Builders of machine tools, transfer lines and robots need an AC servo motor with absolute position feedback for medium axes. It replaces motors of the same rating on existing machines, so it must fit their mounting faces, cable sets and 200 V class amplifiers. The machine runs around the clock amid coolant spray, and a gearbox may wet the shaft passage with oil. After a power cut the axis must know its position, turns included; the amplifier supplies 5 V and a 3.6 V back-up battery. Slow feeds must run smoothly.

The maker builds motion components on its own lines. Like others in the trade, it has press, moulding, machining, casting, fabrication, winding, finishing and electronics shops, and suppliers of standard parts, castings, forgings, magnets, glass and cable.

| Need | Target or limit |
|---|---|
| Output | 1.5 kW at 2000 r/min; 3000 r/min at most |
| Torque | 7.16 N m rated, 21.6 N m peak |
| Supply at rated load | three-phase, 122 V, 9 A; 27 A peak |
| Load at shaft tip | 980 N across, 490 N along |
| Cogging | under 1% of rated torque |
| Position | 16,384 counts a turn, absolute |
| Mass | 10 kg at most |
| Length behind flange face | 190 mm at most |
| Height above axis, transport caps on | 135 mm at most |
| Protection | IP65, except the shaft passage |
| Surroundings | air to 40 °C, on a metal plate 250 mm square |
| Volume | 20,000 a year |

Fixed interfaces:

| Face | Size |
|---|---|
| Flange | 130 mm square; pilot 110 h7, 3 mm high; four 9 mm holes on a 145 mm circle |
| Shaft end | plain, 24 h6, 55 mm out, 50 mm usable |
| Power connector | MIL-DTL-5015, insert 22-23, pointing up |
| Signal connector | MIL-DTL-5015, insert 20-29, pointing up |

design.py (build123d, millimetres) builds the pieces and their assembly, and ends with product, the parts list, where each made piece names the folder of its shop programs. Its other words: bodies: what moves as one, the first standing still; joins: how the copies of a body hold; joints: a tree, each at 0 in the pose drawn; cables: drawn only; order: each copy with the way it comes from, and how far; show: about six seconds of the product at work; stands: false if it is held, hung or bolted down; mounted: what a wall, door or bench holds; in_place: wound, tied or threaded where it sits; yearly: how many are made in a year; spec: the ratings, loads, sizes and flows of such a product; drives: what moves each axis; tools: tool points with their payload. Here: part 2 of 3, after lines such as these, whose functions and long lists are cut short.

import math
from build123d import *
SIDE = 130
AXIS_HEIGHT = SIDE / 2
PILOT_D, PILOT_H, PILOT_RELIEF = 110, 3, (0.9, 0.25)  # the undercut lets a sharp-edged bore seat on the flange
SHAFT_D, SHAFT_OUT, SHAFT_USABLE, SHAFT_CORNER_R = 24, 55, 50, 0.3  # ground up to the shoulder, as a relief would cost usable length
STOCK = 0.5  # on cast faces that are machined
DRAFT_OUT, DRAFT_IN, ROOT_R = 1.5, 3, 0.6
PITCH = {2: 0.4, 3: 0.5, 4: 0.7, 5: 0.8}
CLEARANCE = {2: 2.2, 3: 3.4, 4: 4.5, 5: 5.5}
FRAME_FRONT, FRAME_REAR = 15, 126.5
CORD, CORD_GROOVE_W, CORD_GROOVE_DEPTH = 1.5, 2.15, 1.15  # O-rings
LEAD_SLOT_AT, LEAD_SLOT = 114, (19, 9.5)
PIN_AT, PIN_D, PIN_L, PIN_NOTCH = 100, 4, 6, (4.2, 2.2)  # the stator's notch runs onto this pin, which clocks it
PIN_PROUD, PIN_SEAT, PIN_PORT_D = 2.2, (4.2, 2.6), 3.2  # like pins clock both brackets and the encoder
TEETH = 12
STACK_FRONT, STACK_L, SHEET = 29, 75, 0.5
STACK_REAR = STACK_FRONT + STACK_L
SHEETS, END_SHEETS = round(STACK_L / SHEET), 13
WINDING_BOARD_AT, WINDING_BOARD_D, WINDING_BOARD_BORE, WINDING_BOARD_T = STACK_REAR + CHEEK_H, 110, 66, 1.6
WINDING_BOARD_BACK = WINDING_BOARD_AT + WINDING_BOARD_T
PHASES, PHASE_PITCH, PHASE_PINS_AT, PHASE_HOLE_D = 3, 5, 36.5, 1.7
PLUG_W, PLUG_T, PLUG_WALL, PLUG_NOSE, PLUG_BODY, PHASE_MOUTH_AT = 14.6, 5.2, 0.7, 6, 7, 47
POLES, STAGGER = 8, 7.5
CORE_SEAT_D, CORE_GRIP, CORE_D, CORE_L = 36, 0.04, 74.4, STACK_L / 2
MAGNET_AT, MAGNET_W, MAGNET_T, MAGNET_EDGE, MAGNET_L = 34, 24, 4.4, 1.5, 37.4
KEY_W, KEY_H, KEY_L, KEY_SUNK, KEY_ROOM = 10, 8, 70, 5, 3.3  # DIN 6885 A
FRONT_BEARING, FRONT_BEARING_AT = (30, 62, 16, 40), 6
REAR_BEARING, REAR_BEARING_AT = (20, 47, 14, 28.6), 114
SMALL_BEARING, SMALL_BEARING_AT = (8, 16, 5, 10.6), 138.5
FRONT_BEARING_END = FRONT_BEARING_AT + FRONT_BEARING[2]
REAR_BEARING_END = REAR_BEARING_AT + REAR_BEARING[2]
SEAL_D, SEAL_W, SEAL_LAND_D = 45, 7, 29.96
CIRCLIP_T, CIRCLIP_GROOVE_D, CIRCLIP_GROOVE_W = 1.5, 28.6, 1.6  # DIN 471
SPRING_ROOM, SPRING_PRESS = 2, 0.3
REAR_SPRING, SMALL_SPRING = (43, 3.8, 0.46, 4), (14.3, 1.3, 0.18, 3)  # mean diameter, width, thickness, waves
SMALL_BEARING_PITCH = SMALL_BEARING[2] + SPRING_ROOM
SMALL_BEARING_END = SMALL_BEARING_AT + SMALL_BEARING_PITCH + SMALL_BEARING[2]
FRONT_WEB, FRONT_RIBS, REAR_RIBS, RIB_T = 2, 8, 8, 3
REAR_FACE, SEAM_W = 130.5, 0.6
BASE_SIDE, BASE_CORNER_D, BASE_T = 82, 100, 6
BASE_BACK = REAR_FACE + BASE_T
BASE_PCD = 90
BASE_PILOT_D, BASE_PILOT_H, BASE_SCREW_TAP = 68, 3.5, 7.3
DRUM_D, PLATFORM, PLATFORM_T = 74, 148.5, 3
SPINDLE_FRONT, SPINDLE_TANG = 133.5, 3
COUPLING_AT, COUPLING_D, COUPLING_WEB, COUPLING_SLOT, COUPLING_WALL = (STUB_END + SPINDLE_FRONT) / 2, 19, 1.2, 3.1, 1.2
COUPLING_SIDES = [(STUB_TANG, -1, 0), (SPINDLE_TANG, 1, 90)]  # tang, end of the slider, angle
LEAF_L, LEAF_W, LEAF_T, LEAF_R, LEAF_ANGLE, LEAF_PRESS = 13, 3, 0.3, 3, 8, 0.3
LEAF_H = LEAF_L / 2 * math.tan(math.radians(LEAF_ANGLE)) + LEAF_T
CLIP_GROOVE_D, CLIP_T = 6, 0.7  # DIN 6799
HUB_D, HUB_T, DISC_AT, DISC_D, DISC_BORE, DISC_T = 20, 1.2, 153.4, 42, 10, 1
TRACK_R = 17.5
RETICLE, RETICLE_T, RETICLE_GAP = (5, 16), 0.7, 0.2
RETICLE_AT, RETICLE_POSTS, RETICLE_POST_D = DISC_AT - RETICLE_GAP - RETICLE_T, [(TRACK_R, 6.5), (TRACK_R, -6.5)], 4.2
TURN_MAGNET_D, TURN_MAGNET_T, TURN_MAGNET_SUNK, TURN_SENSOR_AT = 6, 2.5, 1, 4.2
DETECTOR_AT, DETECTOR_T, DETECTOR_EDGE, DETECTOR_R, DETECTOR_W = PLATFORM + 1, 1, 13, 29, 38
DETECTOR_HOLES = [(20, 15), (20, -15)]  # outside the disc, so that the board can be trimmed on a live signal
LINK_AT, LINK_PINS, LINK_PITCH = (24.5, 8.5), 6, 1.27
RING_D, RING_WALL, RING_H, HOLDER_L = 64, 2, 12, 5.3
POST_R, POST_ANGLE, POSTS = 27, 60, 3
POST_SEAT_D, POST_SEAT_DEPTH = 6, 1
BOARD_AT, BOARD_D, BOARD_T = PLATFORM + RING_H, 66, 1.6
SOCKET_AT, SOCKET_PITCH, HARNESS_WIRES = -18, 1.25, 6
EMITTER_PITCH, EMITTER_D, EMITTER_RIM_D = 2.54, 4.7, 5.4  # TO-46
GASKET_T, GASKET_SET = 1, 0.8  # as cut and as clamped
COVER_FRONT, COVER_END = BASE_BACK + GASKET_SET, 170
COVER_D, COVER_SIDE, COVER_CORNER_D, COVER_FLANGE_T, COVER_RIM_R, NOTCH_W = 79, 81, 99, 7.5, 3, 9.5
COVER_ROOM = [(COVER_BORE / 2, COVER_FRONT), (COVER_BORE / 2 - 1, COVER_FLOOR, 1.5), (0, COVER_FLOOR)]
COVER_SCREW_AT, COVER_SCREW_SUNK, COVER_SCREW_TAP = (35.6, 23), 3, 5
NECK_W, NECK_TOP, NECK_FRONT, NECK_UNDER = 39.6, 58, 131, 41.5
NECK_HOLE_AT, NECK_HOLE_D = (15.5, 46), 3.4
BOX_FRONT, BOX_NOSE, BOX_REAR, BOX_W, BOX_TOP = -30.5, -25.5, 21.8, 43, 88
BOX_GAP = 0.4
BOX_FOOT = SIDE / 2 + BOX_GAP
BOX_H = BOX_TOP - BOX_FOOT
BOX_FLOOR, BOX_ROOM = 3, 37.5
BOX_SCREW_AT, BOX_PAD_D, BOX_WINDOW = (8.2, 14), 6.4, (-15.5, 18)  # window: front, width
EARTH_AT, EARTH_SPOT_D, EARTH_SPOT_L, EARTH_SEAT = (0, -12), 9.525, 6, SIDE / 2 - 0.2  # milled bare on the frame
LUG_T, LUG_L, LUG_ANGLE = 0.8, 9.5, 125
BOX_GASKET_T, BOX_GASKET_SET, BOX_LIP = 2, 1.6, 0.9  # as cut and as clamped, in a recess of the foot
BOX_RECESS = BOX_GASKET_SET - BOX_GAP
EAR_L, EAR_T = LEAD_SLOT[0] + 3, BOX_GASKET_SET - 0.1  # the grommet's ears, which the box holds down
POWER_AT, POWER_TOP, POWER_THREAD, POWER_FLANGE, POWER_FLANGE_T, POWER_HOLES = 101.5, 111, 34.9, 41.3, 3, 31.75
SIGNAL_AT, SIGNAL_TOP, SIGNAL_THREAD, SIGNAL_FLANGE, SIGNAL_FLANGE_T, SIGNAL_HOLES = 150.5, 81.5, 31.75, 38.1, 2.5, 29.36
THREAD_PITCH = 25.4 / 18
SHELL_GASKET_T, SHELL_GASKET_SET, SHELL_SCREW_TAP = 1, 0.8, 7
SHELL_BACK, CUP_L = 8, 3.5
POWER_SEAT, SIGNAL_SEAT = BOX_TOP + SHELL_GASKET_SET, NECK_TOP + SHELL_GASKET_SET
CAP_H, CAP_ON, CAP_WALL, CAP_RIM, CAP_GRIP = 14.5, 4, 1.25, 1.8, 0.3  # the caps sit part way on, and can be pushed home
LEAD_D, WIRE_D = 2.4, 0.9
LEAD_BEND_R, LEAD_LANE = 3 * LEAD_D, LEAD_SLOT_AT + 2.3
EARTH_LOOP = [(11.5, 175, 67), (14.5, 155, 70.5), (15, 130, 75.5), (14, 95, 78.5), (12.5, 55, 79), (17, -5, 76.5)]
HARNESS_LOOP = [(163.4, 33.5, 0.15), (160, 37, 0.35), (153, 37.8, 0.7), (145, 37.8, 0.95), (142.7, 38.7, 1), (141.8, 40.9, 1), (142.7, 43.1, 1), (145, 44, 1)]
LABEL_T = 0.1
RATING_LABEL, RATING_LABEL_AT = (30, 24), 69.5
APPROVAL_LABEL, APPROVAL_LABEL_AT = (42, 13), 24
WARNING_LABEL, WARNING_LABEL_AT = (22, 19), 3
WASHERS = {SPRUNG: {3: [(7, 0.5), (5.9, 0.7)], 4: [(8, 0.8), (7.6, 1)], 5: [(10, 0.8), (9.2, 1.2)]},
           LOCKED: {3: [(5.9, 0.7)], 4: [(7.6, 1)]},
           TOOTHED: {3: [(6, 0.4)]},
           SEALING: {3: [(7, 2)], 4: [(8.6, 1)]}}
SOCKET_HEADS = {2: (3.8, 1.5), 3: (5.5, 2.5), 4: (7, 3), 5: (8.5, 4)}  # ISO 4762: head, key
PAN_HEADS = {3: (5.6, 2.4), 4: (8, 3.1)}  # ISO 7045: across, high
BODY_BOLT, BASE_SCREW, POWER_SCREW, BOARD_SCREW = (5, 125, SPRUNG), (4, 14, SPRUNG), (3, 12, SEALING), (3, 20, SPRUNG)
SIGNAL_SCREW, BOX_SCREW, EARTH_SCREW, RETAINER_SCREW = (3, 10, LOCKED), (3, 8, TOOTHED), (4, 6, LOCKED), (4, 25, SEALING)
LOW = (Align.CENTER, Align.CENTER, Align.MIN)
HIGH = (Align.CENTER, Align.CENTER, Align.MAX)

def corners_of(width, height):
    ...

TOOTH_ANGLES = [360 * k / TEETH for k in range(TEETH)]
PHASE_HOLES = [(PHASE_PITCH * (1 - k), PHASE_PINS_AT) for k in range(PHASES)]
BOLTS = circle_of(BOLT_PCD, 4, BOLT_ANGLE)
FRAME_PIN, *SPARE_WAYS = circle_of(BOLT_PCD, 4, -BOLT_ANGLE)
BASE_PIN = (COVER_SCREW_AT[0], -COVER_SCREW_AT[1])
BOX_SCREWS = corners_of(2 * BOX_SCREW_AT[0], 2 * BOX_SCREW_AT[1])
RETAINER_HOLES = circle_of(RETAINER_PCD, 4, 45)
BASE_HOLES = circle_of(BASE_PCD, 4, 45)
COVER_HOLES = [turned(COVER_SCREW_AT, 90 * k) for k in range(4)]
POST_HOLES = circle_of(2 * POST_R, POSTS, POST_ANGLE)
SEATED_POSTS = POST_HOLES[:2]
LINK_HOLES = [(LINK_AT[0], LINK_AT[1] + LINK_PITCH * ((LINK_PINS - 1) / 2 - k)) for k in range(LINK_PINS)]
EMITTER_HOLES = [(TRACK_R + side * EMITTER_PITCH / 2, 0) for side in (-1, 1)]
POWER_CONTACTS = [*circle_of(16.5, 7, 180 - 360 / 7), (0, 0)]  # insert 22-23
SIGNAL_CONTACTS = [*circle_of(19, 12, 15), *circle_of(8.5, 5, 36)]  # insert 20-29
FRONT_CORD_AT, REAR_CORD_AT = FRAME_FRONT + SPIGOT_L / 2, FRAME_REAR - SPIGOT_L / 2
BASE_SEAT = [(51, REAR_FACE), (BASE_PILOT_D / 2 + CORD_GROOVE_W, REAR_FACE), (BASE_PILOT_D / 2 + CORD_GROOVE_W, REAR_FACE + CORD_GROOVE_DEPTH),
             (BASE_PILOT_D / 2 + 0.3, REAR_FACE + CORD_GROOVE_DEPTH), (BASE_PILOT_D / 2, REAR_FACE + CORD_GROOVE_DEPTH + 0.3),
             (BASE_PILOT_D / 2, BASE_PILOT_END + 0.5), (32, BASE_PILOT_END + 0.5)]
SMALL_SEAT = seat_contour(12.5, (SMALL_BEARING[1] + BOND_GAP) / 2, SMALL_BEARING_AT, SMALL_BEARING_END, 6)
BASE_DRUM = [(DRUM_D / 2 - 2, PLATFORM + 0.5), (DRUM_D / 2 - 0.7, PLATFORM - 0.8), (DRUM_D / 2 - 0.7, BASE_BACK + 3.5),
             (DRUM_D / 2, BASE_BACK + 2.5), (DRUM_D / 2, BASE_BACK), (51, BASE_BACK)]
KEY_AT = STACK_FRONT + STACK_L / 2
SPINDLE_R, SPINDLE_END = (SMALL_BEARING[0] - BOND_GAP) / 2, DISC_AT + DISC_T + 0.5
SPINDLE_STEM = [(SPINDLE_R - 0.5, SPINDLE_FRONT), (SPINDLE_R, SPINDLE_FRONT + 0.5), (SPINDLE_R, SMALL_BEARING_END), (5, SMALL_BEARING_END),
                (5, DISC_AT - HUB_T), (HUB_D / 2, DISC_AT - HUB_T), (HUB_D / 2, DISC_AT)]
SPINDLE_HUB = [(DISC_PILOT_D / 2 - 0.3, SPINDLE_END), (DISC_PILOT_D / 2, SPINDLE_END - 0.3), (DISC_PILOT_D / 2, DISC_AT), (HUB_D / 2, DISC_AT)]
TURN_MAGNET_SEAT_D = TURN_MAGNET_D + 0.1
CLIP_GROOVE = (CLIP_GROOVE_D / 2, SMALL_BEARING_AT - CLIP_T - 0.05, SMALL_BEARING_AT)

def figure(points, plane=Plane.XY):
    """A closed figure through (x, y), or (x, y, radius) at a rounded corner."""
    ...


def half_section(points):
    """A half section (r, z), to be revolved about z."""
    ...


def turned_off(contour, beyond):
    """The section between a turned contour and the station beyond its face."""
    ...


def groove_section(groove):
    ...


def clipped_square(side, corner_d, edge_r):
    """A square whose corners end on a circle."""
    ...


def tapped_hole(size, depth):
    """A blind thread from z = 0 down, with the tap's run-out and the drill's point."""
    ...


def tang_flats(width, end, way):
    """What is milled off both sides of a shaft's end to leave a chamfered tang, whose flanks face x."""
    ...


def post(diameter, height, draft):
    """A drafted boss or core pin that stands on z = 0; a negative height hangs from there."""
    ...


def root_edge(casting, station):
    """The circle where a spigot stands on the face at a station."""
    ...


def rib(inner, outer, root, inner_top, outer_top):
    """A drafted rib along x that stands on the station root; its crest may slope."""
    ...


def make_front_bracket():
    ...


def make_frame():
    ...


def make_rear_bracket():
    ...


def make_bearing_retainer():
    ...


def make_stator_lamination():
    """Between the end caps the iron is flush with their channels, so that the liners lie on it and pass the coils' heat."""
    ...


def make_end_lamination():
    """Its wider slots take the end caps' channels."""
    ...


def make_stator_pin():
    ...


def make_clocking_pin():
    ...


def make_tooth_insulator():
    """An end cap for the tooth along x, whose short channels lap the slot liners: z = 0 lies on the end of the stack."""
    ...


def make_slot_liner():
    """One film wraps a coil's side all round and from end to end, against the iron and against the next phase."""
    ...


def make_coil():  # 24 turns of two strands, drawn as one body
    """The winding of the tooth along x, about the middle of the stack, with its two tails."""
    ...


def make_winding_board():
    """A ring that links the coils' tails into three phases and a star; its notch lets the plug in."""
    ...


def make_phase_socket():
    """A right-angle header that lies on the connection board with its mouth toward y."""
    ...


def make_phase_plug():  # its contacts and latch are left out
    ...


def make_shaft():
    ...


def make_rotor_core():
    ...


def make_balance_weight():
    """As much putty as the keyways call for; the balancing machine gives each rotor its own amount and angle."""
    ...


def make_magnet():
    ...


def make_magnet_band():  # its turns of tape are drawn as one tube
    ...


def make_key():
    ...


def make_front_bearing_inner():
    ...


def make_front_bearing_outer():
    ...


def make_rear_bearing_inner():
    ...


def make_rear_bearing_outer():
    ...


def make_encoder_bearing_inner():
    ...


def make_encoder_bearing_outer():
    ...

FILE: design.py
def make_circlip():
    with BuildPart() as clip:
        with BuildSketch():
            with Locations((-0.8, 0)):
                Circle(CIRCLIP_GROOVE_D / 2 + 2.7)
            with Locations((16.6, 3.2), (16.6, -3.2)):
                Circle(2.5)
                Circle(1, mode=Mode.SUBTRACT)
            Circle(CIRCLIP_GROOVE_D / 2, mode=Mode.SUBTRACT)
            with Locations((16, 0)):
                Rectangle(8, 2, mode=Mode.SUBTRACT)
        extrude(amount=CIRCLIP_T)
    return clip.part


def wave_spring(diameter, width, thick, waves):
    """Waves with a gap, about the middle plane; it is drawn a little higher than its room."""
    swing = (SPRING_ROOM + SPRING_PRESS - thick) / 2
    with BuildPart() as spring:
        for step in range(48):
            angle = 7.5 * (step + 0.5)
            with BuildSketch(Plane.XZ.rotated((0, 0, angle))):
                with Locations((diameter / 2, swing * math.sin(math.radians(waves * angle)))):
                    Rectangle(width, thick)
        loft()
    return spring.part


def make_wave_spring():
    return wave_spring(*REAR_SPRING)


def make_encoder_spring():
    """It parts the two outer rings, so that the encoder's bearings stand back to back without play."""
    return wave_spring(*SMALL_SPRING)


def make_oil_seal():
    """Its back lies on z = 0; the open side and the main lip face the machine's oil."""
    outside, lip = SEAL_D / 2 + 0.05, SEAL_LAND_D / 2 - 0.2
    with BuildPart() as seal:
        revolve(half_section([(outside - 0.5, 0), (outside, 0.5), (outside, SEAL_W - 1), (outside - 0.7, SEAL_W), (20.5, SEAL_W), (20.5, 1.8), (17.3, 1.8), (17.3, 3.5),
                              (18, 4.6), (17.3, 6), (15.6, 6), (lip, 4.8), (15.8, 2), (lip + 0.15, 0.3), (15.4, 0)]), Axis.Z)
    return seal.part


def o_ring(bore):
    with BuildPart() as ring:
        Torus((bore + CORD) / 2, CORD / 2)
    return ring.part


def make_front_o_ring():
    return o_ring(118)


def make_rear_o_ring():
    return o_ring(120)


def make_encoder_o_ring():
    return o_ring(BASE_PILOT_D)


# ---------------------------------------------------------------- power box

def box_room(side, holes, boss_r):
    """A square room that leaves a boss in each corner for the receptacle's screws."""
    with BuildSketch() as room:
        Rectangle(side, side)
        with Locations(*corners_of(holes, holes)):
            Circle(boss_r, mode=Mode.SUBTRACT)
        with Locations(*corners_of(side + holes / 2 + side / 2, side + holes / 2 + side / 2)):
            Rectangle(side, side, mode=Mode.SUBTRACT)
        fillet(room.vertices().filter_by(lambda v: max(abs(v.X), abs(v.Y)) > side / 2 - 0.01), 1.8)
    return room.sketch


def earth_window():
    """The opening in the box's floor where the earth lug lies on the frame and its lead rises."""
    front, half, side = BOX_WINDOW[0], BOX_WINDOW[1] / 2, EARTH_SPOT_D / 2
    end = EARTH_AT[1] - side
    return figure([(front, -half, 0.8), (-side, -half, 0.8), (-side, end, 4), (side, end, 4), (side, half, 0.8), (front, half, 0.8)])


def box_foot(inset):
    with BuildSketch() as foot:
        with Locations(((BOX_FRONT + BOX_REAR) / 2, 0)):
            RectangleRounded(BOX_REAR - BOX_FRONT - 2 * inset, BOX_W - 2 * inset, 1)
    return foot.sketch


def box_casting():
    """A tapered box, open at the top and parted at its foot."""
    lean = BOX_H * math.tan(math.radians(1))
    with BuildPart() as casting:
        with BuildSketch(Plane.XZ):
            with BuildLine():
                Polyline((BOX_NOSE, BOX_H), (BOX_REAR - lean, BOX_H), (BOX_REAR, 0), (BOX_FRONT, 0), (BOX_FRONT + 0.1, 3))
                TangentArc((BOX_FRONT + 0.1, 3), (BOX_NOSE, BOX_H), tangent=(0.1, 3))
            make_face()
        extrude(amount=BOX_W, both=True)
        extrude(figure([(-BOX_W / 2, 0), (BOX_W / 2, 0), (BOX_W / 2 - lean, BOX_H), (lean - BOX_W / 2, BOX_H)], Plane.YZ), BOX_W, both=True, mode=Mode.INTERSECT)
        fillet(casting.edges().filter_by(lambda e: e.bounding_box().size.Z > 1), 1.5)
        fillet(casting.edges().group_by(Axis.Z)[-1], 0.5)
        # Room, recess for the gasket, pads that seat on the frame, windows, screw holes and the hollow of the nose
        extrude(Plane.XY.offset(BOX_H) * box_room(BOX_ROOM, POWER_HOLES, 3.5), BOX_FLOOR - BOX_H, taper=2.2, mode=Mode.SUBTRACT)
        fillet(casting.edges(Select.LAST).group_by(Axis.Z)[0], ROOT_R)
        extrude(box_foot(BOX_LIP), BOX_RECESS, taper=DRAFT_IN, mode=Mode.SUBTRACT)
        with Locations(*[(x, y, BOX_RECESS) for x, y in BOX_SCREWS]):
            add(post(BOX_PAD_D, -BOX_GASKET_SET, DRAFT_IN))
        with BuildSketch(Plane.XY.offset(BOX_FLOOR + ROOT_R)):
            with Locations((LEAD_SLOT_AT - POWER_AT, 0)):
                SlotOverall(LEAD_SLOT[0] + 1, LEAD_SLOT[1] + 1, rotation=90)
            with Locations(*BOX_SCREWS):
                Circle(CLEARANCE[3] / 2 + 0.3)
        extrude(amount=-BOX_FLOOR - ROOT_R - BOX_GAP, taper=4, mode=Mode.SUBTRACT)
        extrude(Plane.XY.offset(BOX_FLOOR) * earth_window(), -BOX_FLOOR, taper=4, mode=Mode.SUBTRACT)
        with BuildSketch():
            with Locations((-24.3, 0)):
                RectangleRounded(6.4, BOX_W - 7, 2)
        extrude(amount=16, taper=4, mode=Mode.SUBTRACT)
        fillet(casting.edges(Select.LAST).group_by(Axis.Z)[-1], ROOT_R)
    return casting.part


def make_power_box():
    with BuildPart() as box:
        add(box_casting())
        with Locations(*[(x, y, BOX_H) for x, y in corners_of(POWER_HOLES, POWER_HOLES)]):
            add(tapped_hole(3, SHELL_SCREW_TAP), mode=Mode.SUBTRACT)
    return box.part


def make_box_gasket():
    """A frame round the box's pads, which stop its squeeze at a fifth."""
    with BuildPart() as gasket:
        with BuildSketch():
            add(box_foot(BOX_LIP + 0.15))
            with Locations((LEAD_SLOT_AT - POWER_AT, 0)):
                SlotOverall(EAR_L + 0.6, LEAD_SLOT[1] + 0.6, rotation=90, mode=Mode.SUBTRACT)
            RectangleRounded(*[2 * at + BOX_PAD_D + 0.4 for at in BOX_SCREW_AT], BOX_PAD_D / 2, mode=Mode.SUBTRACT)
            RectangleRounded(-2 * BOX_WINDOW[0], BOX_WINDOW[1], 1, mode=Mode.SUBTRACT)
        extrude(amount=BOX_GASKET_T / 2, both=True)
    return gasket.part


def make_lead_grommet():
    length, width = LEAD_SLOT
    with BuildPart() as grommet:
        with BuildSketch():
            SlotOverall(EAR_L, width, rotation=90)
        extrude(amount=EAR_T)
        with BuildSketch(Plane.XY.offset(-4)):
            SlotOverall(length + 0.08, width + 0.08, rotation=90)
        extrude(amount=4 + BOX_GAP + BOX_FLOOR)
        with BuildSketch():
            SlotOverall(length - 2, width - 2, rotation=90)
        extrude(amount=5, both=True, mode=Mode.SUBTRACT)
    return grommet.part


def make_earth_lug():
    with BuildPart() as lug:
        with BuildSketch():
            Circle(4)
            with Locations((LUG_L / 2, 0)):
                Rectangle(LUG_L, 3)
            Circle(4.3 / 2, mode=Mode.SUBTRACT)
        extrude(amount=LUG_T)
        with BuildSketch(Plane.YZ.offset(LUG_L)):
            with Locations((0, 1.75)):
                Circle(1.7)
        extrude(amount=-4.5)
    return lug.part


def receptacle(thread, flange, flange_t, holes, height, contacts, pin_d):  # one body, its thread as rings
    """A box receptacle that stands on its flange: threaded barrel, key, pins and solder cups."""
    major, turns = thread / 2, int((height - flange_t - 2.5) / THREAD_PITCH)
    last, insert = height - 1.8, height - 14
    crests = [point for k in range(turns, 0, -1) for point in
              ((major - 0.7, last - k * THREAD_PITCH), (major, last - (k - 0.4) * THREAD_PITCH), (major, last - (k - 0.6) * THREAD_PITCH))]
    with BuildPart() as shell:
        with BuildSketch():
            RectangleRounded(flange, flange, 2)
            with Locations(*corners_of(holes, holes)):
                Circle(1.6, mode=Mode.SUBTRACT)
        extrude(amount=flange_t)
        revolve(half_section([(0, -SHELL_BACK), (major - 2.5, -SHELL_BACK), (major - 2.5, 0), (major - 0.7, 0), *crests, (major - 0.7, last),
                              (major - 0.9, height), (major - 2.5, height), (major - 2.5, insert), (0, insert)]), Axis.Z)
        with Locations((2.5 - major, 0, insert)):
            Box(2.4, 2.4, 12, align=LOW)
        with Locations(*[(x, y, insert) for x, y in contacts]):
            Cylinder(pin_d / 2, 9, align=LOW)
        with Locations(*[(x, y, -SHELL_BACK) for x, y in contacts]):
            Cylinder(pin_d / 2 + 0.5, CUP_L, align=HIGH)
    return shell.part


def make_power_receptacle():
    return receptacle(POWER_THREAD, POWER_FLANGE, POWER_FLANGE_T, POWER_HOLES, POWER_TOP - POWER_SEAT, POWER_CONTACTS, 2.4)


def make_signal_receptacle():
    return receptacle(SIGNAL_THREAD, SIGNAL_FLANGE, SIGNAL_FLANGE_T, SIGNAL_HOLES, SIGNAL_TOP - SIGNAL_SEAT, SIGNAL_CONTACTS, 1.6)


def shell_gasket(thread, flange, holes):
    with BuildPart() as gasket:
        with BuildSketch():
            RectangleRounded(flange, flange, 2)
            Circle(thread / 2 - 2.2, mode=Mode.SUBTRACT)
            with Locations(*corners_of(holes, holes)):
                Circle(CLEARANCE[3] / 2, mode=Mode.SUBTRACT)
        extrude(amount=SHELL_GASKET_T / 2, both=True)
    return gasket.part


def make_power_gasket():
    return shell_gasket(POWER_THREAD, POWER_FLANGE, POWER_HOLES)


def make_signal_gasket():
    return shell_gasket(SIGNAL_THREAD, SIGNAL_FLANGE, SIGNAL_HOLES)


def dust_cap(thread):
    """A cup with a flared rim to pull it by; it grips the thread's first crests."""
    inner = (thread - CAP_GRIP) / 2
    outer = inner + CAP_WALL
    with BuildPart() as cap:
        revolve(half_section([(inner + 0.3, 0), (outer, 0), (outer + 0.3, CAP_H - 3, 3), (outer + CAP_RIM, CAP_H - 1.2), (outer + CAP_RIM, CAP_H, 0.5),
                              (0, CAP_H), (0, CAP_H - CAP_WALL), (inner, CAP_H - CAP_WALL), (inner, 0.4)]), Axis.Z)
    return cap.part


def make_power_cap():
    return dust_cap(POWER_THREAD)


def make_signal_cap():
    return dust_cap(SIGNAL_THREAD)


# ---------------------------------------------------------------- encoder

def base_casting():
    """Plate, drum and bearing hub, parted in the middle of the plate's edge."""
    middle, under = REAR_FACE + BASE_T / 2, PLATFORM - PLATFORM_T
    with BuildPart() as casting:
        for way in (-1, 1):
            extrude(Plane.XY.offset(middle) * clipped_square(BASE_SIDE, BASE_CORNER_D, 3), way * (BASE_T / 2 + STOCK), taper=2.5)
        # Drum, hub, ribs and bosses
        revolve(half_section([(0, BASE_BACK), (DRUM_D / 2 + 0.6, BASE_BACK), (DRUM_D / 2 - 0.2, PLATFORM), (11.7, PLATFORM, 0.8),
                              (11.4, SMALL_BEARING_END + 1.2), (0, SMALL_BEARING_END + 1.2)]), Axis.Z)
        fillet(root_edge(casting.part, BASE_BACK + STOCK), ROOT_R)
        revolve(half_section([(0, REAR_FACE - 1), (33.6, REAR_FACE - 1), (32.9, under, 1.5), (11.6, under, 1.5), (11.3, SMALL_BEARING_AT - STOCK),
                              (7.6, SMALL_BEARING_AT - STOCK), (7.1, SMALL_BEARING_END - STOCK), (6.3, SMALL_BEARING_END - STOCK),
                              (6.45, SMALL_BEARING_END + 2), (0, SMALL_BEARING_END + 2)]), Axis.Z, mode=Mode.SUBTRACT)
        with PolarLocations(0, 2 * POSTS):
            add(rib(10.5, 34, under + 1, under - 3.5, under - 3.5))
        fillet(casting.edges(Select.NEW), ROOT_R)
        with Locations(*[(x, y, under + 1) for x, y in POST_HOLES]):
            add(post(7.5, -5.5, DRAFT_IN))
        with Locations(*[(x, y, PLATFORM - 1) for x, y in DETECTOR_HOLES]):
            add(post(5.4, DETECTOR_AT + STOCK - PLATFORM + 1, 6))
        with Locations(*[(x, y, PLATFORM - 1) for x, y in RETICLE_POSTS]):
            add(post(RETICLE_POST_D, RETICLE_AT + STOCK - PLATFORM + 1, 6))
    return casting.part


def make_encoder_base():
    with BuildPart() as base:
        add(base_casting())
        with BuildPart(mode=Mode.SUBTRACT):
            for contour, beyond in ((BASE_SEAT, 129), (SMALL_SEAT, 137), (BASE_DRUM, PLATFORM + 1.5)):
                revolve(turned_off(contour, beyond), Axis.Z)
        with Locations(*[(x, y, REAR_FACE) for x, y in BASE_HOLES]):
            Hole(CLEARANCE[4] / 2)
        with Locations(*[Location((x, y, REAR_FACE), (180, 0, 0)) for x, y in COVER_HOLES]):
            CounterBoreHole(CLEARANCE[3] / 2, 3, COVER_SCREW_SUNK, BASE_T)
        with Locations(*[(x, y, PLATFORM) for x, y in POST_HOLES]):
            Hole(3 / 2)  # M3
        with Locations(*[(x, y, PLATFORM) for x, y in DETECTOR_HOLES]):
            Hole(2 / 2)  # M2
        # Seats of the dust ring, spot faces for the detector board and the reticle, and the clocking pin's hole
        with Locations(*[(x, y, PLATFORM - POST_SEAT_DEPTH) for x, y in SEATED_POSTS], *[(x, y, DETECTOR_AT) for x, y in DETECTOR_HOLES],
                       *[(x, y, RETICLE_AT) for x, y in RETICLE_POSTS]):
            Cylinder(POST_SEAT_D / 2, POST_SEAT_DEPTH, align=LOW, mode=Mode.SUBTRACT)
        with Locations((*BASE_PIN, REAR_FACE)):
            Cylinder(PIN_D / 2, PIN_L - PIN_PROUD, align=LOW, mode=Mode.SUBTRACT)
    return base.part


def make_encoder_shaft():
    with BuildPart() as spindle:
        revolve(half_section([(0, SPINDLE_FRONT), *SPINDLE_STEM, *SPINDLE_HUB[-2::-1], (0, SPINDLE_END)]), Axis.Z)
        revolve(groove_section(CLIP_GROOVE), Axis.Z, mode=Mode.SUBTRACT)
        add(tang_flats(SPINDLE_TANG, SPINDLE_FRONT, 1), rotation=(0, 0, 90), mode=Mode.SUBTRACT)
        with Locations((0, 0, SPINDLE_END)):
            Cylinder(TURN_MAGNET_SEAT_D / 2, TURN_MAGNET_SUNK, align=HIGH, mode=Mode.SUBTRACT)
    return spindle.part


def make_coupling():
    """An Oldham slider with a greased pocket at each end, in which a steel leaf holds the tang against one stiff flank."""
    with BuildPart() as slider:
        Cylinder(COUPLING_D / 2, COUPLING_WEB)
        for tang, way, angle in COUPLING_SIDES:
            room, length = LEAF_H - LEAF_PRESS, LEAF_L + 0.3
            floor = Plane.XY.offset(way * COUPLING_WEB / 2).rotated((0, 0, angle))
            with BuildSketch(floor):
                with Locations((room / 2, 0)):
                    RectangleRounded(tang + room + 2 * COUPLING_WALL, length + 2 * COUPLING_WALL, COUPLING_WALL)
                    Rectangle(tang + room, length, mode=Mode.SUBTRACT)
            extrude(amount=way * COUPLING_SLOT)
            mouth = slider.faces().sort_by(Axis.Z, reverse=way > 0)[0]
            chamfer(mouth.inner_wires()[0].edges(), 0.3)
    return slider.part


def make_coupling_spring():
    """A bowed leaf along y, drawn free: its ends stand on x = 0 and its crown points to -x."""
    cos, sin = polar(1, LEAF_ANGLE)
    rise = LEAF_L / 2 * sin / cos
    end = lambda side: [(0, side * (LEAF_L / 2 - LEAF_T * sin)), (-LEAF_T * cos, side * LEAF_L / 2)]
    inside, outside = (-rise + LEAF_T * sin * sin / cos, 0, LEAF_R), (-rise - LEAF_T * cos, 0, LEAF_R + LEAF_T)
    with BuildPart() as leaf:
        extrude(figure([inside, *end(1), outside, *end(-1)[::-1]]), LEAF_W / 2, both=True)
    return leaf.part


def make_encoder_clip():
    with BuildPart() as clip:
        with BuildSketch():
            Circle(6)
            Circle(CLIP_GROOVE_D / 2, mode=Mode.SUBTRACT)
            with Locations((4, 0)):
                Rectangle(8, 5.26, mode=Mode.SUBTRACT)
        extrude(amount=CLIP_T)
    return clip.part


def make_code_disc():
    with BuildPart() as disc:
        Cylinder(DISC_D / 2, DISC_T, align=LOW)
        Hole(DISC_BORE / 2)
    return disc.part


def make_reticle():
    """The fixed slits, chrome side toward the disc; it is lined up with the spindle under the microscope and bonded."""
    with BuildPart() as reticle:
        Box(*RETICLE, RETICLE_T, align=LOW)
    return reticle.part


def make_turn_magnet():
    with BuildPart() as magnet:
        Cylinder(TURN_MAGNET_D / 2, TURN_MAGNET_T, align=LOW)
        chamfer(magnet.edges().filter_by(GeomType.CIRCLE), 0.2)
    return magnet.part


def make_dust_ring():
    """It hangs from z = 0, under the main board, and holds the emitter over the code track; two spigots locate it."""
    lean = RING_H * math.tan(math.radians(1))
    with BuildPart() as ring:
        revolve(half_section([(RING_D / 2 - RING_WALL, 0), (RING_D / 2, 0), (RING_D / 2 - lean, -RING_H), (RING_D / 2 - RING_WALL + lean, -RING_H)]), Axis.Z)
        with Locations(*POST_HOLES):
            add(post(7.5, -RING_H, 1))
        with Locations(*[(x, y, -RING_H) for x, y in SEATED_POSTS]):
            add(post(POST_SEAT_D - 0.15, 0.2 - POST_SEAT_DEPTH, 15))
        with Locations(*POST_HOLES):
            add(post(CLEARANCE[3] + 0.2, -RING_H - POST_SEAT_DEPTH, 0.7), mode=Mode.SUBTRACT)
        extrude(figure([(TRACK_R, -3), (RING_D / 2 - 1, -3), (RING_D / 2 - 1, 3), (TRACK_R, 3)]), -RING_WALL, taper=1)
        with Locations((TRACK_R, 0)):
            add(post(EMITTER_D + 2 * RING_WALL, -HOLDER_L, 1))
            add(post(EMITTER_D + 0.2, -HOLDER_L, 0.7), mode=Mode.SUBTRACT)
            Cylinder(EMITTER_RIM_D / 2 + 0.15, 1, align=HIGH, mode=Mode.SUBTRACT)
    return ring.part


def make_detector_board():
    with BuildPart() as board:
        with BuildSketch():
            with Locations((DETECTOR_EDGE, 0)):
                Rectangle(DETECTOR_R, DETECTOR_W, align=(Align.MIN, Align.CENTER))
            Circle(DETECTOR_R, mode=Mode.INTERSECT)
            with Locations(*DETECTOR_HOLES):
                Circle(CLEARANCE[2] / 2, mode=Mode.SUBTRACT)
            with Locations(*RETICLE_POSTS):
                Circle(RETICLE_POST_D / 2, mode=Mode.SUBTRACT)
            with Locations(*LINK_HOLES):
                Circle(0.65 / 2, mode=Mode.SUBTRACT)
        extrude(amount=DETECTOR_T)
    return board.part


def make_main_board():
    with BuildPart() as board:
        with BuildSketch():
            Circle(BOARD_D / 2)
            for holes, diameter in ((POST_HOLES, 3.2), (LINK_HOLES, 0.65), (EMITTER_HOLES, 0.9)):
                with Locations(*holes):
                    Circle(diameter / 2, mode=Mode.SUBTRACT)
        extrude(amount=BOARD_T)
    return board.part


def make_board_link():
    """A stacking header that stands on the detector board and reaches through the main board."""
    span = BOARD_AT - DETECTOR_AT - DETECTOR_T
    with BuildPart() as header:
        with Locations((0, 0, 0), (0, 0, span - 1.5)):
            Box(2.1, LINK_PINS * LINK_PITCH, 1.5, align=LOW)
        with Locations((0, 0, -DETECTOR_T - 0.3)):
            with GridLocations(0, LINK_PITCH, 1, LINK_PINS):
                Box(0.4, 0.4, DETECTOR_T + span + BOARD_T + 1.3, align=LOW)
    return header.part


def make_emitter():
    """A point source in a can, whose lens gives a parallel beam 4 across."""
    with BuildPart() as lamp:
        revolve(half_section([(0, 0), (EMITTER_RIM_D / 2, 0), (EMITTER_RIM_D / 2, 0.6), (EMITTER_D / 2, 0.6), (EMITTER_D / 2, 4, 0.2),
                              (2, 4), (1.2, HOLDER_L, 2), (0, HOLDER_L)]), Axis.Z)
        with GridLocations(EMITTER_PITCH, 0, 2, 1):
            Box(0.5, 0.5, 4, align=HIGH)
    return lamp.part


def make_harness_socket():
    """It lies on the main board with its mouth toward y; a rib keys the plug."""
    with BuildPart() as socket:
        Box(10.75, 4.1, 4.25, align=LOW)
        with Locations((0, 0.55, 0.6)):
            Box(8.9, 3, 3, align=LOW, mode=Mode.SUBTRACT)
        with Locations((3, 0.55, 0.6)):
            Box(0.8, 3, 0.6, align=LOW)
    return socket.part


def make_harness_plug():  # its latch is drawn as a block
    with BuildPart() as plug:
        with Locations((0, 1.9, 0.6)):
            Box(8.95, 5.7, 3, align=LOW)
        with Locations((3, 0.55, 0.6)):
            Box(0.9, 3, 0.65, align=LOW, mode=Mode.SUBTRACT)
        with Locations((0, 3.6, 3.6)):
            Box(4, 2.3, 0.6, align=LOW)
    return plug.part


def cover_outline():
    """The cover's flange, notched at the corners for the screws of the base."""
    with BuildSketch() as outline:
        add(clipped_square(COVER_SIDE, COVER_CORNER_D, 1))
        with PolarLocations(BASE_PCD / 2 + 5, 4, 45):
            SlotCenterToCenter(10, NOTCH_W, mode=Mode.SUBTRACT)
    return outline.sketch


NECK_PLANE = Plane(origin=(0, NECK_TOP, SIGNAL_AT), x_dir=(0, 0, 1), z_dir=(0, 1, 0))


def neck_room():
    """The hollow of the cover's neck, which a slide draws upward."""
    with BuildPart() as room:
        extrude(NECK_PLANE * box_room(33.5, SIGNAL_HOLES, 3.5), 29 - NECK_TOP, taper=2)
        step = COVER_FRONT + 3
        extrude(figure([(NECK_UNDER + 3, NECK_FRONT), (NECK_UNDER + 3, step), (28, step + 0.9), (28, NECK_FRONT)], Plane.YZ), NECK_W, both=True, mode=Mode.SUBTRACT)
    return room.part

def cover_casting():
    """Flange, cup and neck, parted at the gasket face."""
    depth = COVER_END - COVER_FRONT
    lean = depth * math.tan(math.radians(1))
    half, tip = NECK_W / 2, NECK_W / 2 - depth * math.tan(math.radians(0.8))
    with BuildPart() as casting:
        extrude(Plane.XY.offset(COVER_FRONT) * cover_outline(), COVER_FLANGE_T, taper=DRAFT_OUT)
        revolve(half_section([(0, COVER_FRONT), (COVER_D / 2, COVER_FRONT), (COVER_D / 2 - lean, COVER_END, COVER_RIM_R), (0, COVER_END)]), Axis.Z)
        fillet(casting.edges(Select.NEW).group_by(Axis.Z)[-1], ROOT_R)
        root, end = COVER_FRONT - SIGNAL_AT, COVER_END - SIGNAL_AT
        extrude(figure([(root, -half), (end - 0.4, -tip), (end, 0.4 - tip), (end, tip - 0.4), (end - 0.4, tip), (root, half)], NECK_PLANE), 30 - NECK_TOP)
        loft([figure([(-half, NECK_UNDER), (half, NECK_UNDER), (half, NECK_TOP), (-half, NECK_TOP)], Plane.XY.offset(COVER_FRONT)),
              figure([(0.2 - half, NECK_UNDER + 0.2), (half - 0.2, NECK_UNDER + 0.2), (half - 0.2, NECK_TOP), (0.2 - half, NECK_TOP)], Plane.XY.offset(NECK_FRONT))])
        revolve(half_section([(0, COVER_FRONT), *COVER_ROOM]), Axis.Z, mode=Mode.SUBTRACT)
        add(neck_room(), mode=Mode.SUBTRACT)
        with Locations(*[(side * NECK_HOLE_AT[0], NECK_HOLE_AT[1], COVER_END) for side in (-1, 1)]):
            add(post(NECK_HOLE_D, -6, 4), mode=Mode.SUBTRACT)
    return casting.part


def make_encoder_cover():
    with BuildPart() as cover:
        add(cover_casting())
        with Locations(*[Location((x, y, COVER_FRONT), (180, 0, 0)) for x, y in COVER_HOLES]):
            add(tapped_hole(3, COVER_SCREW_TAP), mode=Mode.SUBTRACT)
        with Locations(*[NECK_PLANE.location * Location(at) for at in corners_of(SIGNAL_HOLES, SIGNAL_HOLES)]):
            add(tapped_hole(3, SHELL_SCREW_TAP), mode=Mode.SUBTRACT)
    return cover.part


def make_cover_gasket():
    with BuildPart() as gasket:
        with BuildSketch():
            add(cover_outline())
            Circle(DRUM_D / 2, mode=Mode.SUBTRACT)
            with Locations(*COVER_HOLES):
                Circle(CLEARANCE[3] / 2, mode=Mode.SUBTRACT)
        extrude(amount=GASKET_T / 2, both=True)
    return gasket.part


# ---------------------------------------------------------------- labels and screws

def label(size):
    with BuildPart() as film:
        with BuildSketch():
            RectangleRounded(*size, 0.5)
        extrude(amount=LABEL_T)
    return film.part


def make_rating_label():
    return label(RATING_LABEL)


def make_approval_label():
    return label(APPROVAL_LABEL)


def make_warning_label():
    """It bears the hot-surface sign and calls for a guard."""
    return label(WARNING_LABEL)


def washer_height(size, washers):
    return sum(thick for _, thick in WASHERS[washers][size]) if washers else 0


def screw(size, length, washers=None, pan=False):
    """A socket or pan head screw that bears on z = 0, with captive washers if asked."""
    lift = washer_height(size, washers)
    across, high = PAN_HEADS[size] if pan else (SOCKET_HEADS[size][0], size)
    with BuildPart() as fastener:
        with Locations((0, 0, lift)):
            Cylinder(across / 2, high, align=LOW)
            Cylinder(size / 2, length, align=HIGH)
        fillet(fastener.edges().sort_by(Axis.Z)[-1], high * (0.55 if pan else 0.12))
        chamfer(fastener.edges().sort_by(Axis.Z)[0], 0.12 * size)
        level = 0
        for diameter, thick in WASHERS[washers][size] if washers else []:
            with Locations((0, 0, level)):
                Cylinder(diameter / 2, thick, align=LOW)
            level += thick
        with BuildSketch(Plane.XY.offset(lift + high)):
            if pan:
                Rectangle(size, size / 4)
                Rectangle(size / 4, size)
            else:
                RegularPolygon(SOCKET_HEADS[size][1] / 2, 6, major_radius=False)
        extrude(amount=-0.55 * high, mode=Mode.SUBTRACT)
    return fastener.part


def make_body_bolt():
    return screw(*BODY_BOLT)


def make_base_screw():
    return screw(*BASE_SCREW)


def make_power_screw():
    return screw(*POWER_SCREW, pan=True)


def make_signal_screw():
    return screw(*SIGNAL_SCREW, pan=True)


def make_retainer_screw():
    return screw(*RETAINER_SCREW)


def make_box_screw():
    return screw(*BOX_SCREW)


def make_earth_screw():
    return screw(*EARTH_SCREW, pan=True)


def make_cover_screw():
    return screw(3, 8, pan=True)


def make_board_screw():
    return screw(*BOARD_SCREW)


def make_detector_screw():
    return screw(2, 5)


# ---------------------------------------------------------------- places

MOTOR = Plane(origin=(0, 0, AXIS_HEIGHT), x_dir=(0, 1, 0), z_dir=(1, 0, 0)).location
FLIP = Location((0, 0, 0), (180, 0, 0))
BOARD_BACK = BOARD_AT + BOARD_T


def on_axis(station, at=(0, 0), turn=0):
    """A place at a station, off the axis by at, with z toward the encoder."""
    return MOTOR * Location((*at, station), turn)


def on_top(station, height, at=(0, 0), turn=0):
    """An upright place at a height above the axis."""
    return Location((station + at[0], at[1], AXIS_HEIGHT + height), turn)


def magnet_place(row, pole):
    return on_axis(STACK_FRONT + (row + 0.5) * CORE_L, turn=(row - 0.5) * STAGGER + 360 * pole / POLES) * Location((MAGNET_AT, 0, 0))


def leaf_place(tang, way, angle):
    return on_axis(COUPLING_AT + way * (COUPLING_WEB + LEAF_W) / 2, turn=angle) * Location((tang / 2 + LEAF_H - LEAF_PRESS, 0, 0))


if __name__ == "__main__":
    lamination, end_lamination, insulator, coil = make_stator_lamination(), make_end_lamination(), make_tooth_insulator(), make_coil()
    liner, clocking_pin, leaf = make_slot_liner(), make_clocking_pin(), make_coupling_spring()
    core, magnet, weight = make_rotor_core(), make_magnet(), make_balance_weight()
    small_inner, small_outer = make_encoder_bearing_inner(), make_encoder_bearing_outer()
    body_bolt, base_screw, power_screw, signal_screw = make_body_bolt(), make_base_screw(), make_power_screw(), make_signal_screw()
    retainer_screw, box_screw, cover_screw = make_retainer_screw(), make_box_screw(), make_cover_screw()
    board_screw, detector_screw = make_board_screw(), make_detector_screw()
    assembly = Compound(children=[
        MOTOR * make_frame(),  # Frame-1
        MOTOR * make_front_bracket(),  # Front bracket-1
        MOTOR * make_rear_bracket(),  # Rear bracket-1
        *[on_axis(REAR_FACE, at) * body_bolt for at in BOLTS],  # Body bolt
        on_axis(FRAME_FRONT - PIN_PROUD, FRAME_PIN) * FLIP * clocking_pin,  # Clocking pin-1
        on_axis(FRAME_REAR + PIN_PROUD, FRAME_PIN) * clocking_pin,  # Clocking pin-2
        on_axis(REAR_FACE - PIN_PROUD, BASE_PIN) * FLIP * clocking_pin,  # Clocking pin-3
        on_axis(FRONT_CORD_AT) * make_front_o_ring(),  # Front O-ring-1
        on_axis(REAR_CORD_AT) * make_rear_o_ring(),  # Rear O-ring-1
        *[on_axis(STACK_FRONT + k * SHEET) * end_lamination for k in range(END_SHEETS)],  # End lamination
        *[on_axis(STACK_FRONT + k * SHEET) * lamination for k in range(END_SHEETS, SHEETS - END_SHEETS)],  # Stator lamination
        *[on_axis(STACK_FRONT + k * SHEET) * end_lamination for k in range(SHEETS - END_SHEETS, SHEETS)],  # End lamination
        *[on_axis(STACK_FRONT, turn=angle) * FLIP * insulator for angle in TOOTH_ANGLES],  # Tooth insulator
        *[on_axis(STACK_REAR, turn=angle) * insulator for angle in TOOTH_ANGLES],  # Tooth insulator
        *[on_axis(STACK_FRONT + STACK_L / 2, turn=angle) * liner for angle in TOOTH_ANGLES],  # Slot liner
        *[on_axis(STACK_FRONT + STACK_L / 2, turn=angle) * FLIP * liner for angle in TOOTH_ANGLES],  # Slot liner
        *[on_axis(STACK_FRONT + STACK_L / 2, turn=angle) * coil for angle in TOOTH_ANGLES],  # Coil
        on_axis(WINDING_BOARD_AT) * make_winding_board(),  # Winding board-1
        on_axis(WINDING_BOARD_BACK) * make_phase_socket(),  # Phase socket-1
        on_axis(WINDING_BOARD_BACK) * make_phase_plug(),  # Phase plug-1
        MOTOR * make_shaft(),  # Shaft-1
        on_axis(KEY_AT, (CORE_SEAT_D / 2 - KEY_SUNK, 0)) * make_key(),  # Key-1
        on_axis(STACK_FRONT, turn=-STAGGER / 2) * core,  # Rotor core-1
        on_axis(STACK_REAR, turn=STAGGER / 2) * FLIP * core,  # Rotor core-2
        *[magnet_place(row, pole) * magnet for row in (0, 1) for pole in range(POLES)],  # Magnet
        on_axis(STACK_FRONT) * make_magnet_band(),  # Magnet band-1
        on_axis(STACK_FRONT) * weight,  # Balance weight-1
        on_axis(STACK_REAR) * FLIP * weight,  # Balance weight-2
        on_axis(FRONT_BEARING_AT) * make_front_bearing_inner(),  # Front bearing inner-1
        on_axis(FRONT_BEARING_AT) * make_front_bearing_outer(),  # Front bearing outer-1
        on_axis(FRONT_BEARING_AT - CIRCLIP_T) * make_circlip(),  # Circlip-1
        on_axis(FRONT_BEARING_END) * make_bearing_retainer(),  # Bearing retainer-1
        *[on_axis(FRONT_WEB, at) * FLIP * retainer_screw for at in RETAINER_HOLES],  # Retainer screw
        on_axis(SEAL_W - PILOT_H) * FLIP * make_oil_seal(),  # Oil seal-1
        on_axis(REAR_BEARING_AT) * make_rear_bearing_inner(),  # Rear bearing inner-1
        on_axis(REAR_BEARING_AT) * make_rear_bearing_outer(),  # Rear bearing outer-1
        on_axis(REAR_BEARING_END + SPRING_ROOM / 2) * make_wave_spring(),  # Wave spring-1
        on_top(PIN_AT, SIDE / 2) * make_stator_pin(),  # Stator pin-1
        on_top(LEAD_SLOT_AT, SIDE / 2) * make_lead_grommet(),  # Lead grommet-1
        on_top(POWER_AT, SIDE / 2 + BOX_GASKET_SET / 2) * make_box_gasket(),  # Box gasket-1
        on_top(POWER_AT, BOX_FOOT) * make_power_box(),  # Power box-1
        *[on_top(POWER_AT, BOX_FOOT + BOX_FLOOR, at) * box_screw for at in BOX_SCREWS],  # Box screw
        on_top(POWER_AT, EARTH_SEAT, EARTH_AT, LUG_ANGLE) * make_earth_lug(),  # Earth lug-1
        on_top(POWER_AT, EARTH_SEAT + LUG_T, EARTH_AT) * make_earth_screw(),  # Earth screw-1
        on_top(POWER_AT, POWER_SEAT - SHELL_GASKET_SET / 2) * make_power_gasket(),  # Power gasket-1
        on_top(POWER_AT, POWER_SEAT) * make_power_receptacle(),  # Power receptacle-1
        *[on_top(POWER_AT, POWER_SEAT + POWER_FLANGE_T, at) * power_screw for at in corners_of(POWER_HOLES, POWER_HOLES)],  # Power screw
        on_top(POWER_AT, POWER_TOP - CAP_ON) * make_power_cap(),  # Power cap-1
        on_axis(COUPLING_AT) * make_coupling(),  # Coupling-1
        *[leaf_place(*side) * leaf for side in COUPLING_SIDES],  # Coupling spring
        on_axis(REAR_FACE + CORD_GROOVE_DEPTH / 2) * make_encoder_o_ring(),  # Encoder O-ring-1
        MOTOR * make_encoder_base(),  # Encoder base-1
        *[on_axis(BASE_BACK, at) * base_screw for at in BASE_HOLES],  # Base screw
        *[on_axis(SMALL_BEARING_AT + k * SMALL_BEARING_PITCH) * small_inner for k in (0, 1)],  # Encoder bearing inner
        *[on_axis(SMALL_BEARING_AT + k * SMALL_BEARING_PITCH) * small_outer for k in (0, 1)],  # Encoder bearing outer
        on_axis((SMALL_BEARING_AT + SMALL_BEARING_END) / 2) * make_encoder_spring(),  # Encoder spring-1
        MOTOR * make_encoder_shaft(),  # Encoder shaft-1
        on_axis(SMALL_BEARING_AT - CLIP_T) * make_encoder_clip(),  # Encoder clip-1
        on_axis(DISC_AT) * make_code_disc(),  # Code disc-1
        on_axis(SPINDLE_END - TURN_MAGNET_SUNK) * make_turn_magnet(),  # Turn magnet-1
        on_axis(RETICLE_AT, (TRACK_R, 0)) * make_reticle(),  # Reticle-1
        on_axis(DETECTOR_AT) * make_detector_board(),  # Detector board-1
        *[on_axis(DETECTOR_AT + DETECTOR_T, at) * detector_screw for at in DETECTOR_HOLES],  # Detector screw
        on_axis(DETECTOR_AT + DETECTOR_T, LINK_AT) * make_board_link(),  # Board link-1
        on_axis(BOARD_AT) * make_dust_ring(),  # Dust ring-1
        on_axis(BOARD_AT, (TRACK_R, 0)) * FLIP * make_emitter(),  # Emitter-1
        on_axis(BOARD_AT) * make_main_board(),  # Main board-1
        *[on_axis(BOARD_BACK, at) * board_screw for at in POST_HOLES],  # Board screw
        on_axis(BOARD_BACK, (0, SOCKET_AT)) * make_harness_socket(),  # Harness socket-1
        on_axis(BOARD_BACK, (0, SOCKET_AT)) * make_harness_plug(),  # Harness plug-1
        on_axis(COVER_FRONT - GASKET_SET / 2) * make_cover_gasket(),  # Cover gasket-1
        MOTOR * make_encoder_cover(),  # Encoder cover-1
        *[on_axis(REAR_FACE + COVER_SCREW_SUNK, at) * FLIP * cover_screw for at in COVER_HOLES],  # Cover screw
        on_top(SIGNAL_AT, SIGNAL_SEAT - SHELL_GASKET_SET / 2) * make_signal_gasket(),  # Signal gasket-1
        on_top(SIGNAL_AT, SIGNAL_SEAT) * make_signal_receptacle(),  # Signal receptacle-1
        *[on_top(SIGNAL_AT, SIGNAL_SEAT + SIGNAL_FLANGE_T, at) * signal_screw for at in corners_of(SIGNAL_HOLES, SIGNAL_HOLES)],  # Signal screw
        on_top(SIGNAL_AT, SIGNAL_TOP - CAP_ON) * make_signal_cap(),  # Signal cap-1
        Location((RATING_LABEL_AT, SIDE / 2, AXIS_HEIGHT), (-90, 0, 0)) * make_rating_label(),  # Rating label-1
        on_axis(COVER_END, (0, APPROVAL_LABEL_AT)) * make_approval_label(),  # Approval label-1
        on_axis(COVER_END, (0, WARNING_LABEL_AT)) * make_warning_label(),  # Warning label-1
    ])


# ---------------------------------------------------------------- product

def copies(name, count):
    return [f"{name}-{k + 1}" for k in range(count)]


def spot(place, point=(0, 0, 0)):
    return [round(v, 2) for v in (place * Location(point)).position]


def heading(way):
    return [round(v, 3) for v in Vector(*way).normalized()]


def cable(diameter, finish, points):
    """A lead through points of the housing, each with its heading; one without heads from the last point toward the next."""
    places = [point[0] if len(point) == 2 else point for point in points]
    chords = [Vector(*b) - Vector(*a) for a, b in zip(places[:1] + places, places[1:] + places[-1:])]
    ways = [point[1] if len(point) == 2 else chord for point, chord in zip(points, chords)]
    return {"d": diameter, "finish": finish, "through": [["housing", [round(v, 2) for v in at], heading(way)] for at, way in zip(places, ways)]}


def quarter_bend(start, first, second, radius=LEAD_BEND_R):
    """Points and headings of a lead that turns from one way into another at right angles to it."""
    start, first, second = Vector(*start), Vector(*first), Vector(*second)
    return [(start + (first * sin + second * (1 - cos)) * radius, first * cos + second * sin) for cos, sin in (polar(1, angle) for angle in (0, 45, 90))]


def cup(station, seat, contact):
    return spot(on_top(station, seat - SHELL_BACK - CUP_L, contact))


def phase_lead(k, colour):
    """From its contact across the box and down through the grommet into the plug."""
    across = PHASE_HOLES[k][0]
    out = quarter_bend(cup(POWER_AT, POWER_SEAT, POWER_CONTACTS[k]), DOWN, REAR)
    down = quarter_bend((LEAD_LANE - LEAD_BEND_R, across, out[-1][0].Z), REAR, DOWN)
    plug = spot(on_axis(WINDING_BOARD_BACK + PLUG_T / 2, (across, PHASE_MOUTH_AT + PLUG_BODY)))
    return cable(LEAD_D, colour, [*out, *down, (plug, DOWN)])


def earth_lead():
    """From its contact once round the box to the lug."""
    out = quarter_bend(cup(POWER_AT, POWER_SEAT, POWER_CONTACTS[PHASES]), DOWN, REAR)
    loop = [spot(on_top(POWER_AT, height, polar(radius, angle))) for radius, angle, height in EARTH_LOOP[::-1]]
    barrel = spot(on_top(POWER_AT, EARTH_SEAT + 1.75, EARTH_AT, LUG_ANGLE), (LUG_L, 0, 0))
    return cable(LEAD_D, "green plastic", [*out, *loop, (barrel, (*polar(-1, LUG_ANGLE), 0))])


def harness_wire(k, colour, contact):
    across = SOCKET_PITCH * ((HARNESS_WIRES - 1) / 2 - k)
    over_board = [spot(on_axis(BOARD_BACK + 2.1, (across, height))) for height in (SOCKET_AT + 4.75, 0, BOARD_D / 2 - 5)]
    x, y, z = cup(SIGNAL_AT, SIGNAL_SEAT, SIGNAL_CONTACTS[contact])
    loop = [spot(on_top(station, height, (0, across + fan * (y - across)))) for station, height, fan in HARNESS_LOOP]
    rise = z - loop[-1][2]
    return cable(WIRE_D, colour, [*over_board, *loop, *quarter_bend((x - rise, y, z - rise), REAR, UP, rise)])


def made(folder, material, finish, **more):
    return {"folder": folder, "material": material, "finish": finish, **more}


def bought(name, material, finish, **more):
    return {"bought": name, "material": material, "finish": finish, **more}


def captive_screw(size, length, washers, head="socket cap", finish="blackened steel"):
    thread = {"male": True, "d": size, "pitch": PITCH[size], "from": [0, 0, 0], "to": [0, 0, washer_height(size, washers) - length]}
    return bought(f"{head} screw M{size}x{length} with captive {washers}", "steel", finish, threads=[thread])


def put(names, way, travel):
    return {"put": [names] if isinstance(names, str) else names, "from": list(way), "travel": travel}


PAINT, CAST = "#26272a paint", "aluminium A380"
FRONT, REAR, UP, DOWN = (-1, 0, 0), (1, 0, 0), (0, 0, 1), (0, 0, -1)
ENDS, INSULATORS, COILS = copies("End lamination", 2 * END_SHEETS), copies("Tooth insulator", 2 * TEETH), copies("Coil", TEETH)
LAMINATIONS = [*ENDS[:END_SHEETS], *copies("Stator lamination", SHEETS - 2 * END_SHEETS), *ENDS[END_SHEETS:]]
LINERS, MAGNETS = copies("Slot liner", 2 * TEETH), copies("Magnet", 2 * POLES)
SHAFT_TIP = [-SHAFT_OUT, 0, AXIS_HEIGHT]

product = {
    "name": "AC servo motor 1.5 kW, 130 mm flange",
    "yearly": 20000,
    "pieces": {
        "Frame": made("frame", "aluminium 6063-T6", PAINT),
        "Front bracket": made("front_bracket", CAST, PAINT),
        "Rear bracket": made("rear_bracket", CAST, PAINT),
        "Power box": made("power_box", CAST, PAINT),
        "Encoder base": made("encoder_base", CAST, PAINT),
        "Encoder cover": made("encoder_cover", CAST, PAINT),
        "Stator lamination": made("stator_lamination", "electrical steel M400-50A", "steel"),
        "End lamination": made("end_lamination", "electrical steel M400-50A", "steel"),
        "Tooth insulator": made("tooth_insulator", "PPS-GF40", "cream plastic"),
        "Slot liner": made("slot_liner", "PEN", "#e8dcb0 plastic"),
        "Winding board": made("winding_board", "FR4", "green plastic"),
        "Shaft": made("shaft", "steel C45", "steel"),
        "Rotor core": made("rotor_core", "sintered steel", "steel"),
        "Bearing retainer": made("bearing_retainer", "structural steel S355", "zinc steel"),
        "Lead grommet": made("lead_grommet", "rubber NBR", "black rubber"),
        "Box gasket": made("box_gasket", "rubber NBR", "black rubber"),
        "Cover gasket": made("cover_gasket", "rubber NBR", "black rubber"),
        "Coupling": made("coupling", "PPS-GF40", "brown plastic"),
        "Coupling spring": made("coupling_spring", "stainless spring steel 301", "stainless steel", flexible=True),
        "Encoder shaft": made("encoder_shaft", "stainless steel 303", "stainless steel"),
        "Dust ring": made("dust_ring", "PBT-GF30", "black plastic"),
        "Detector board": made("detector_board", "FR4", "green plastic"),
        "Main board": made("main_board", "FR4", "green plastic"),
        "Rating label": made("rating_label", "PET", "white plastic"),
        "Approval label": made("approval_label", "PET", "white plastic"),
        "Warning label": made("warning_label", "PET", "white plastic"),
        "Coil": bought("enamelled copper winding wire 1.0 mm class F, 24 turns of two strands", "copper", "copper", grams=67),
        "Magnet": bought("NdFeB magnet N38SH, loaf 24 x 37.4 x 4.4, nickel plated", "NdFeB", "nickel", grams=23),
        "Magnet band": bought("resin-impregnated glass banding tape 0.35 mm", "glass fibre", "#c9b77c plastic", grams=12),
        "Balance weight": bought("epoxy balancing putty", "epoxy resin", "#3a5fa8 plastic", grams=0.7),
        "Phase socket": bought("keyed 3-way power connector, right-angle header, 5 mm pitch, 300 V 16 A, 30 A peak", "PA6-GF30 V0", "cream plastic", grams=1.5),
        "Phase plug": bought("keyed 3-way power connector, latching crimp plug, 5 mm pitch, 300 V 16 A, 30 A peak", "PA6-GF30 V0", "white plastic", grams=2),
        "Key": bought(f"parallel key DIN 6885 A {KEY_W}x{KEY_H}x{KEY_L}", "steel", "steel"),
        "Stator pin": bought(f"slotted spring pin ISO 8752 {PIN_D}x{PIN_L}", "spring steel", "blackened steel"),
        "Clocking pin": bought(f"slotted spring pin ISO 8752 {PIN_D}x{PIN_L}", "spring steel", "blackened steel"),
        "Front bearing inner": bought("ball bearing 6206-2RS 30x62x16", "bearing steel 100Cr6", "steel", grams=60),
        "Front bearing outer": bought("ball bearing 6206-2RS 30x62x16", "bearing steel 100Cr6", "steel", grams=140),
        "Rear bearing inner": {"bought": "BEARING 6204"},
        "Rear bearing outer": {"bought": "BEARING 6204"},
        "Encoder bearing inner": {"bought": "BEARING 688"},
        "Encoder bearing outer": {"bought": "BEARING 688"},
        "Circlip": bought("circlip DIN 471 30x1.5", "spring steel", "blackened steel", flexible=True),
        "Encoder clip": {"bought": "DIN6799 6"},
        "Wave spring": bought("bearing preload wave spring for a 47 bore, 4 waves 3.8 x 0.46, free height 3.8, 130 N at 2", "spring steel", "blackened steel", flexible=True),
        "Encoder spring": bought("bearing preload wave spring for a 16 bore, 3 waves 1.3 x 0.18, free height 2.5, 11 N at 2", "spring steel", "blackened steel", flexible=True),
        "Oil seal": bought("radial shaft seal 30x45x7 NBR", "rubber NBR", "black rubber"),
        "Front O-ring": {"bought": "ORING 118x1.5", "material": "rubber NBR"},
        "Rear O-ring": {"bought": "ORING 120x1.5", "material": "rubber NBR"},
        "Encoder O-ring": {"bought": "ORING 68x1.5", "material": "rubber NBR"},
        "Power receptacle": bought("box receptacle connector 22-23P, MIL-DTL-5015, 8 contacts 23 A 250 V", "aluminium", PAINT, grams=48),
        "Signal receptacle": bought("box receptacle connector 20-29P, MIL-DTL-5015, 17 contacts", "aluminium", PAINT, grams=40),
        "Power gasket": bought("flange gasket for shell 22, NBR", "rubber NBR", "black rubber"),
        "Signal gasket": bought("flange gasket for shell 20, NBR", "rubber NBR", "black rubber"),
        "Power cap": bought("dust cap for shell 22", "LDPE", "#d8141e plastic", flexible=True),
        "Signal cap": bought("dust cap for shell 20", "LDPE", "#d8141e plastic", flexible=True),
        "Earth lug": bought("crimp ring terminal 2-4, tinned", "copper", "tin"),
        "Code disc": bought("glass code disc 42 x 10 x 1, 14 bit absolute", "glass", "clear"),
        "Reticle": bought("chrome-on-glass slit mask 5 x 16 x 0.7, matched to the code disc", "glass", "clear"),
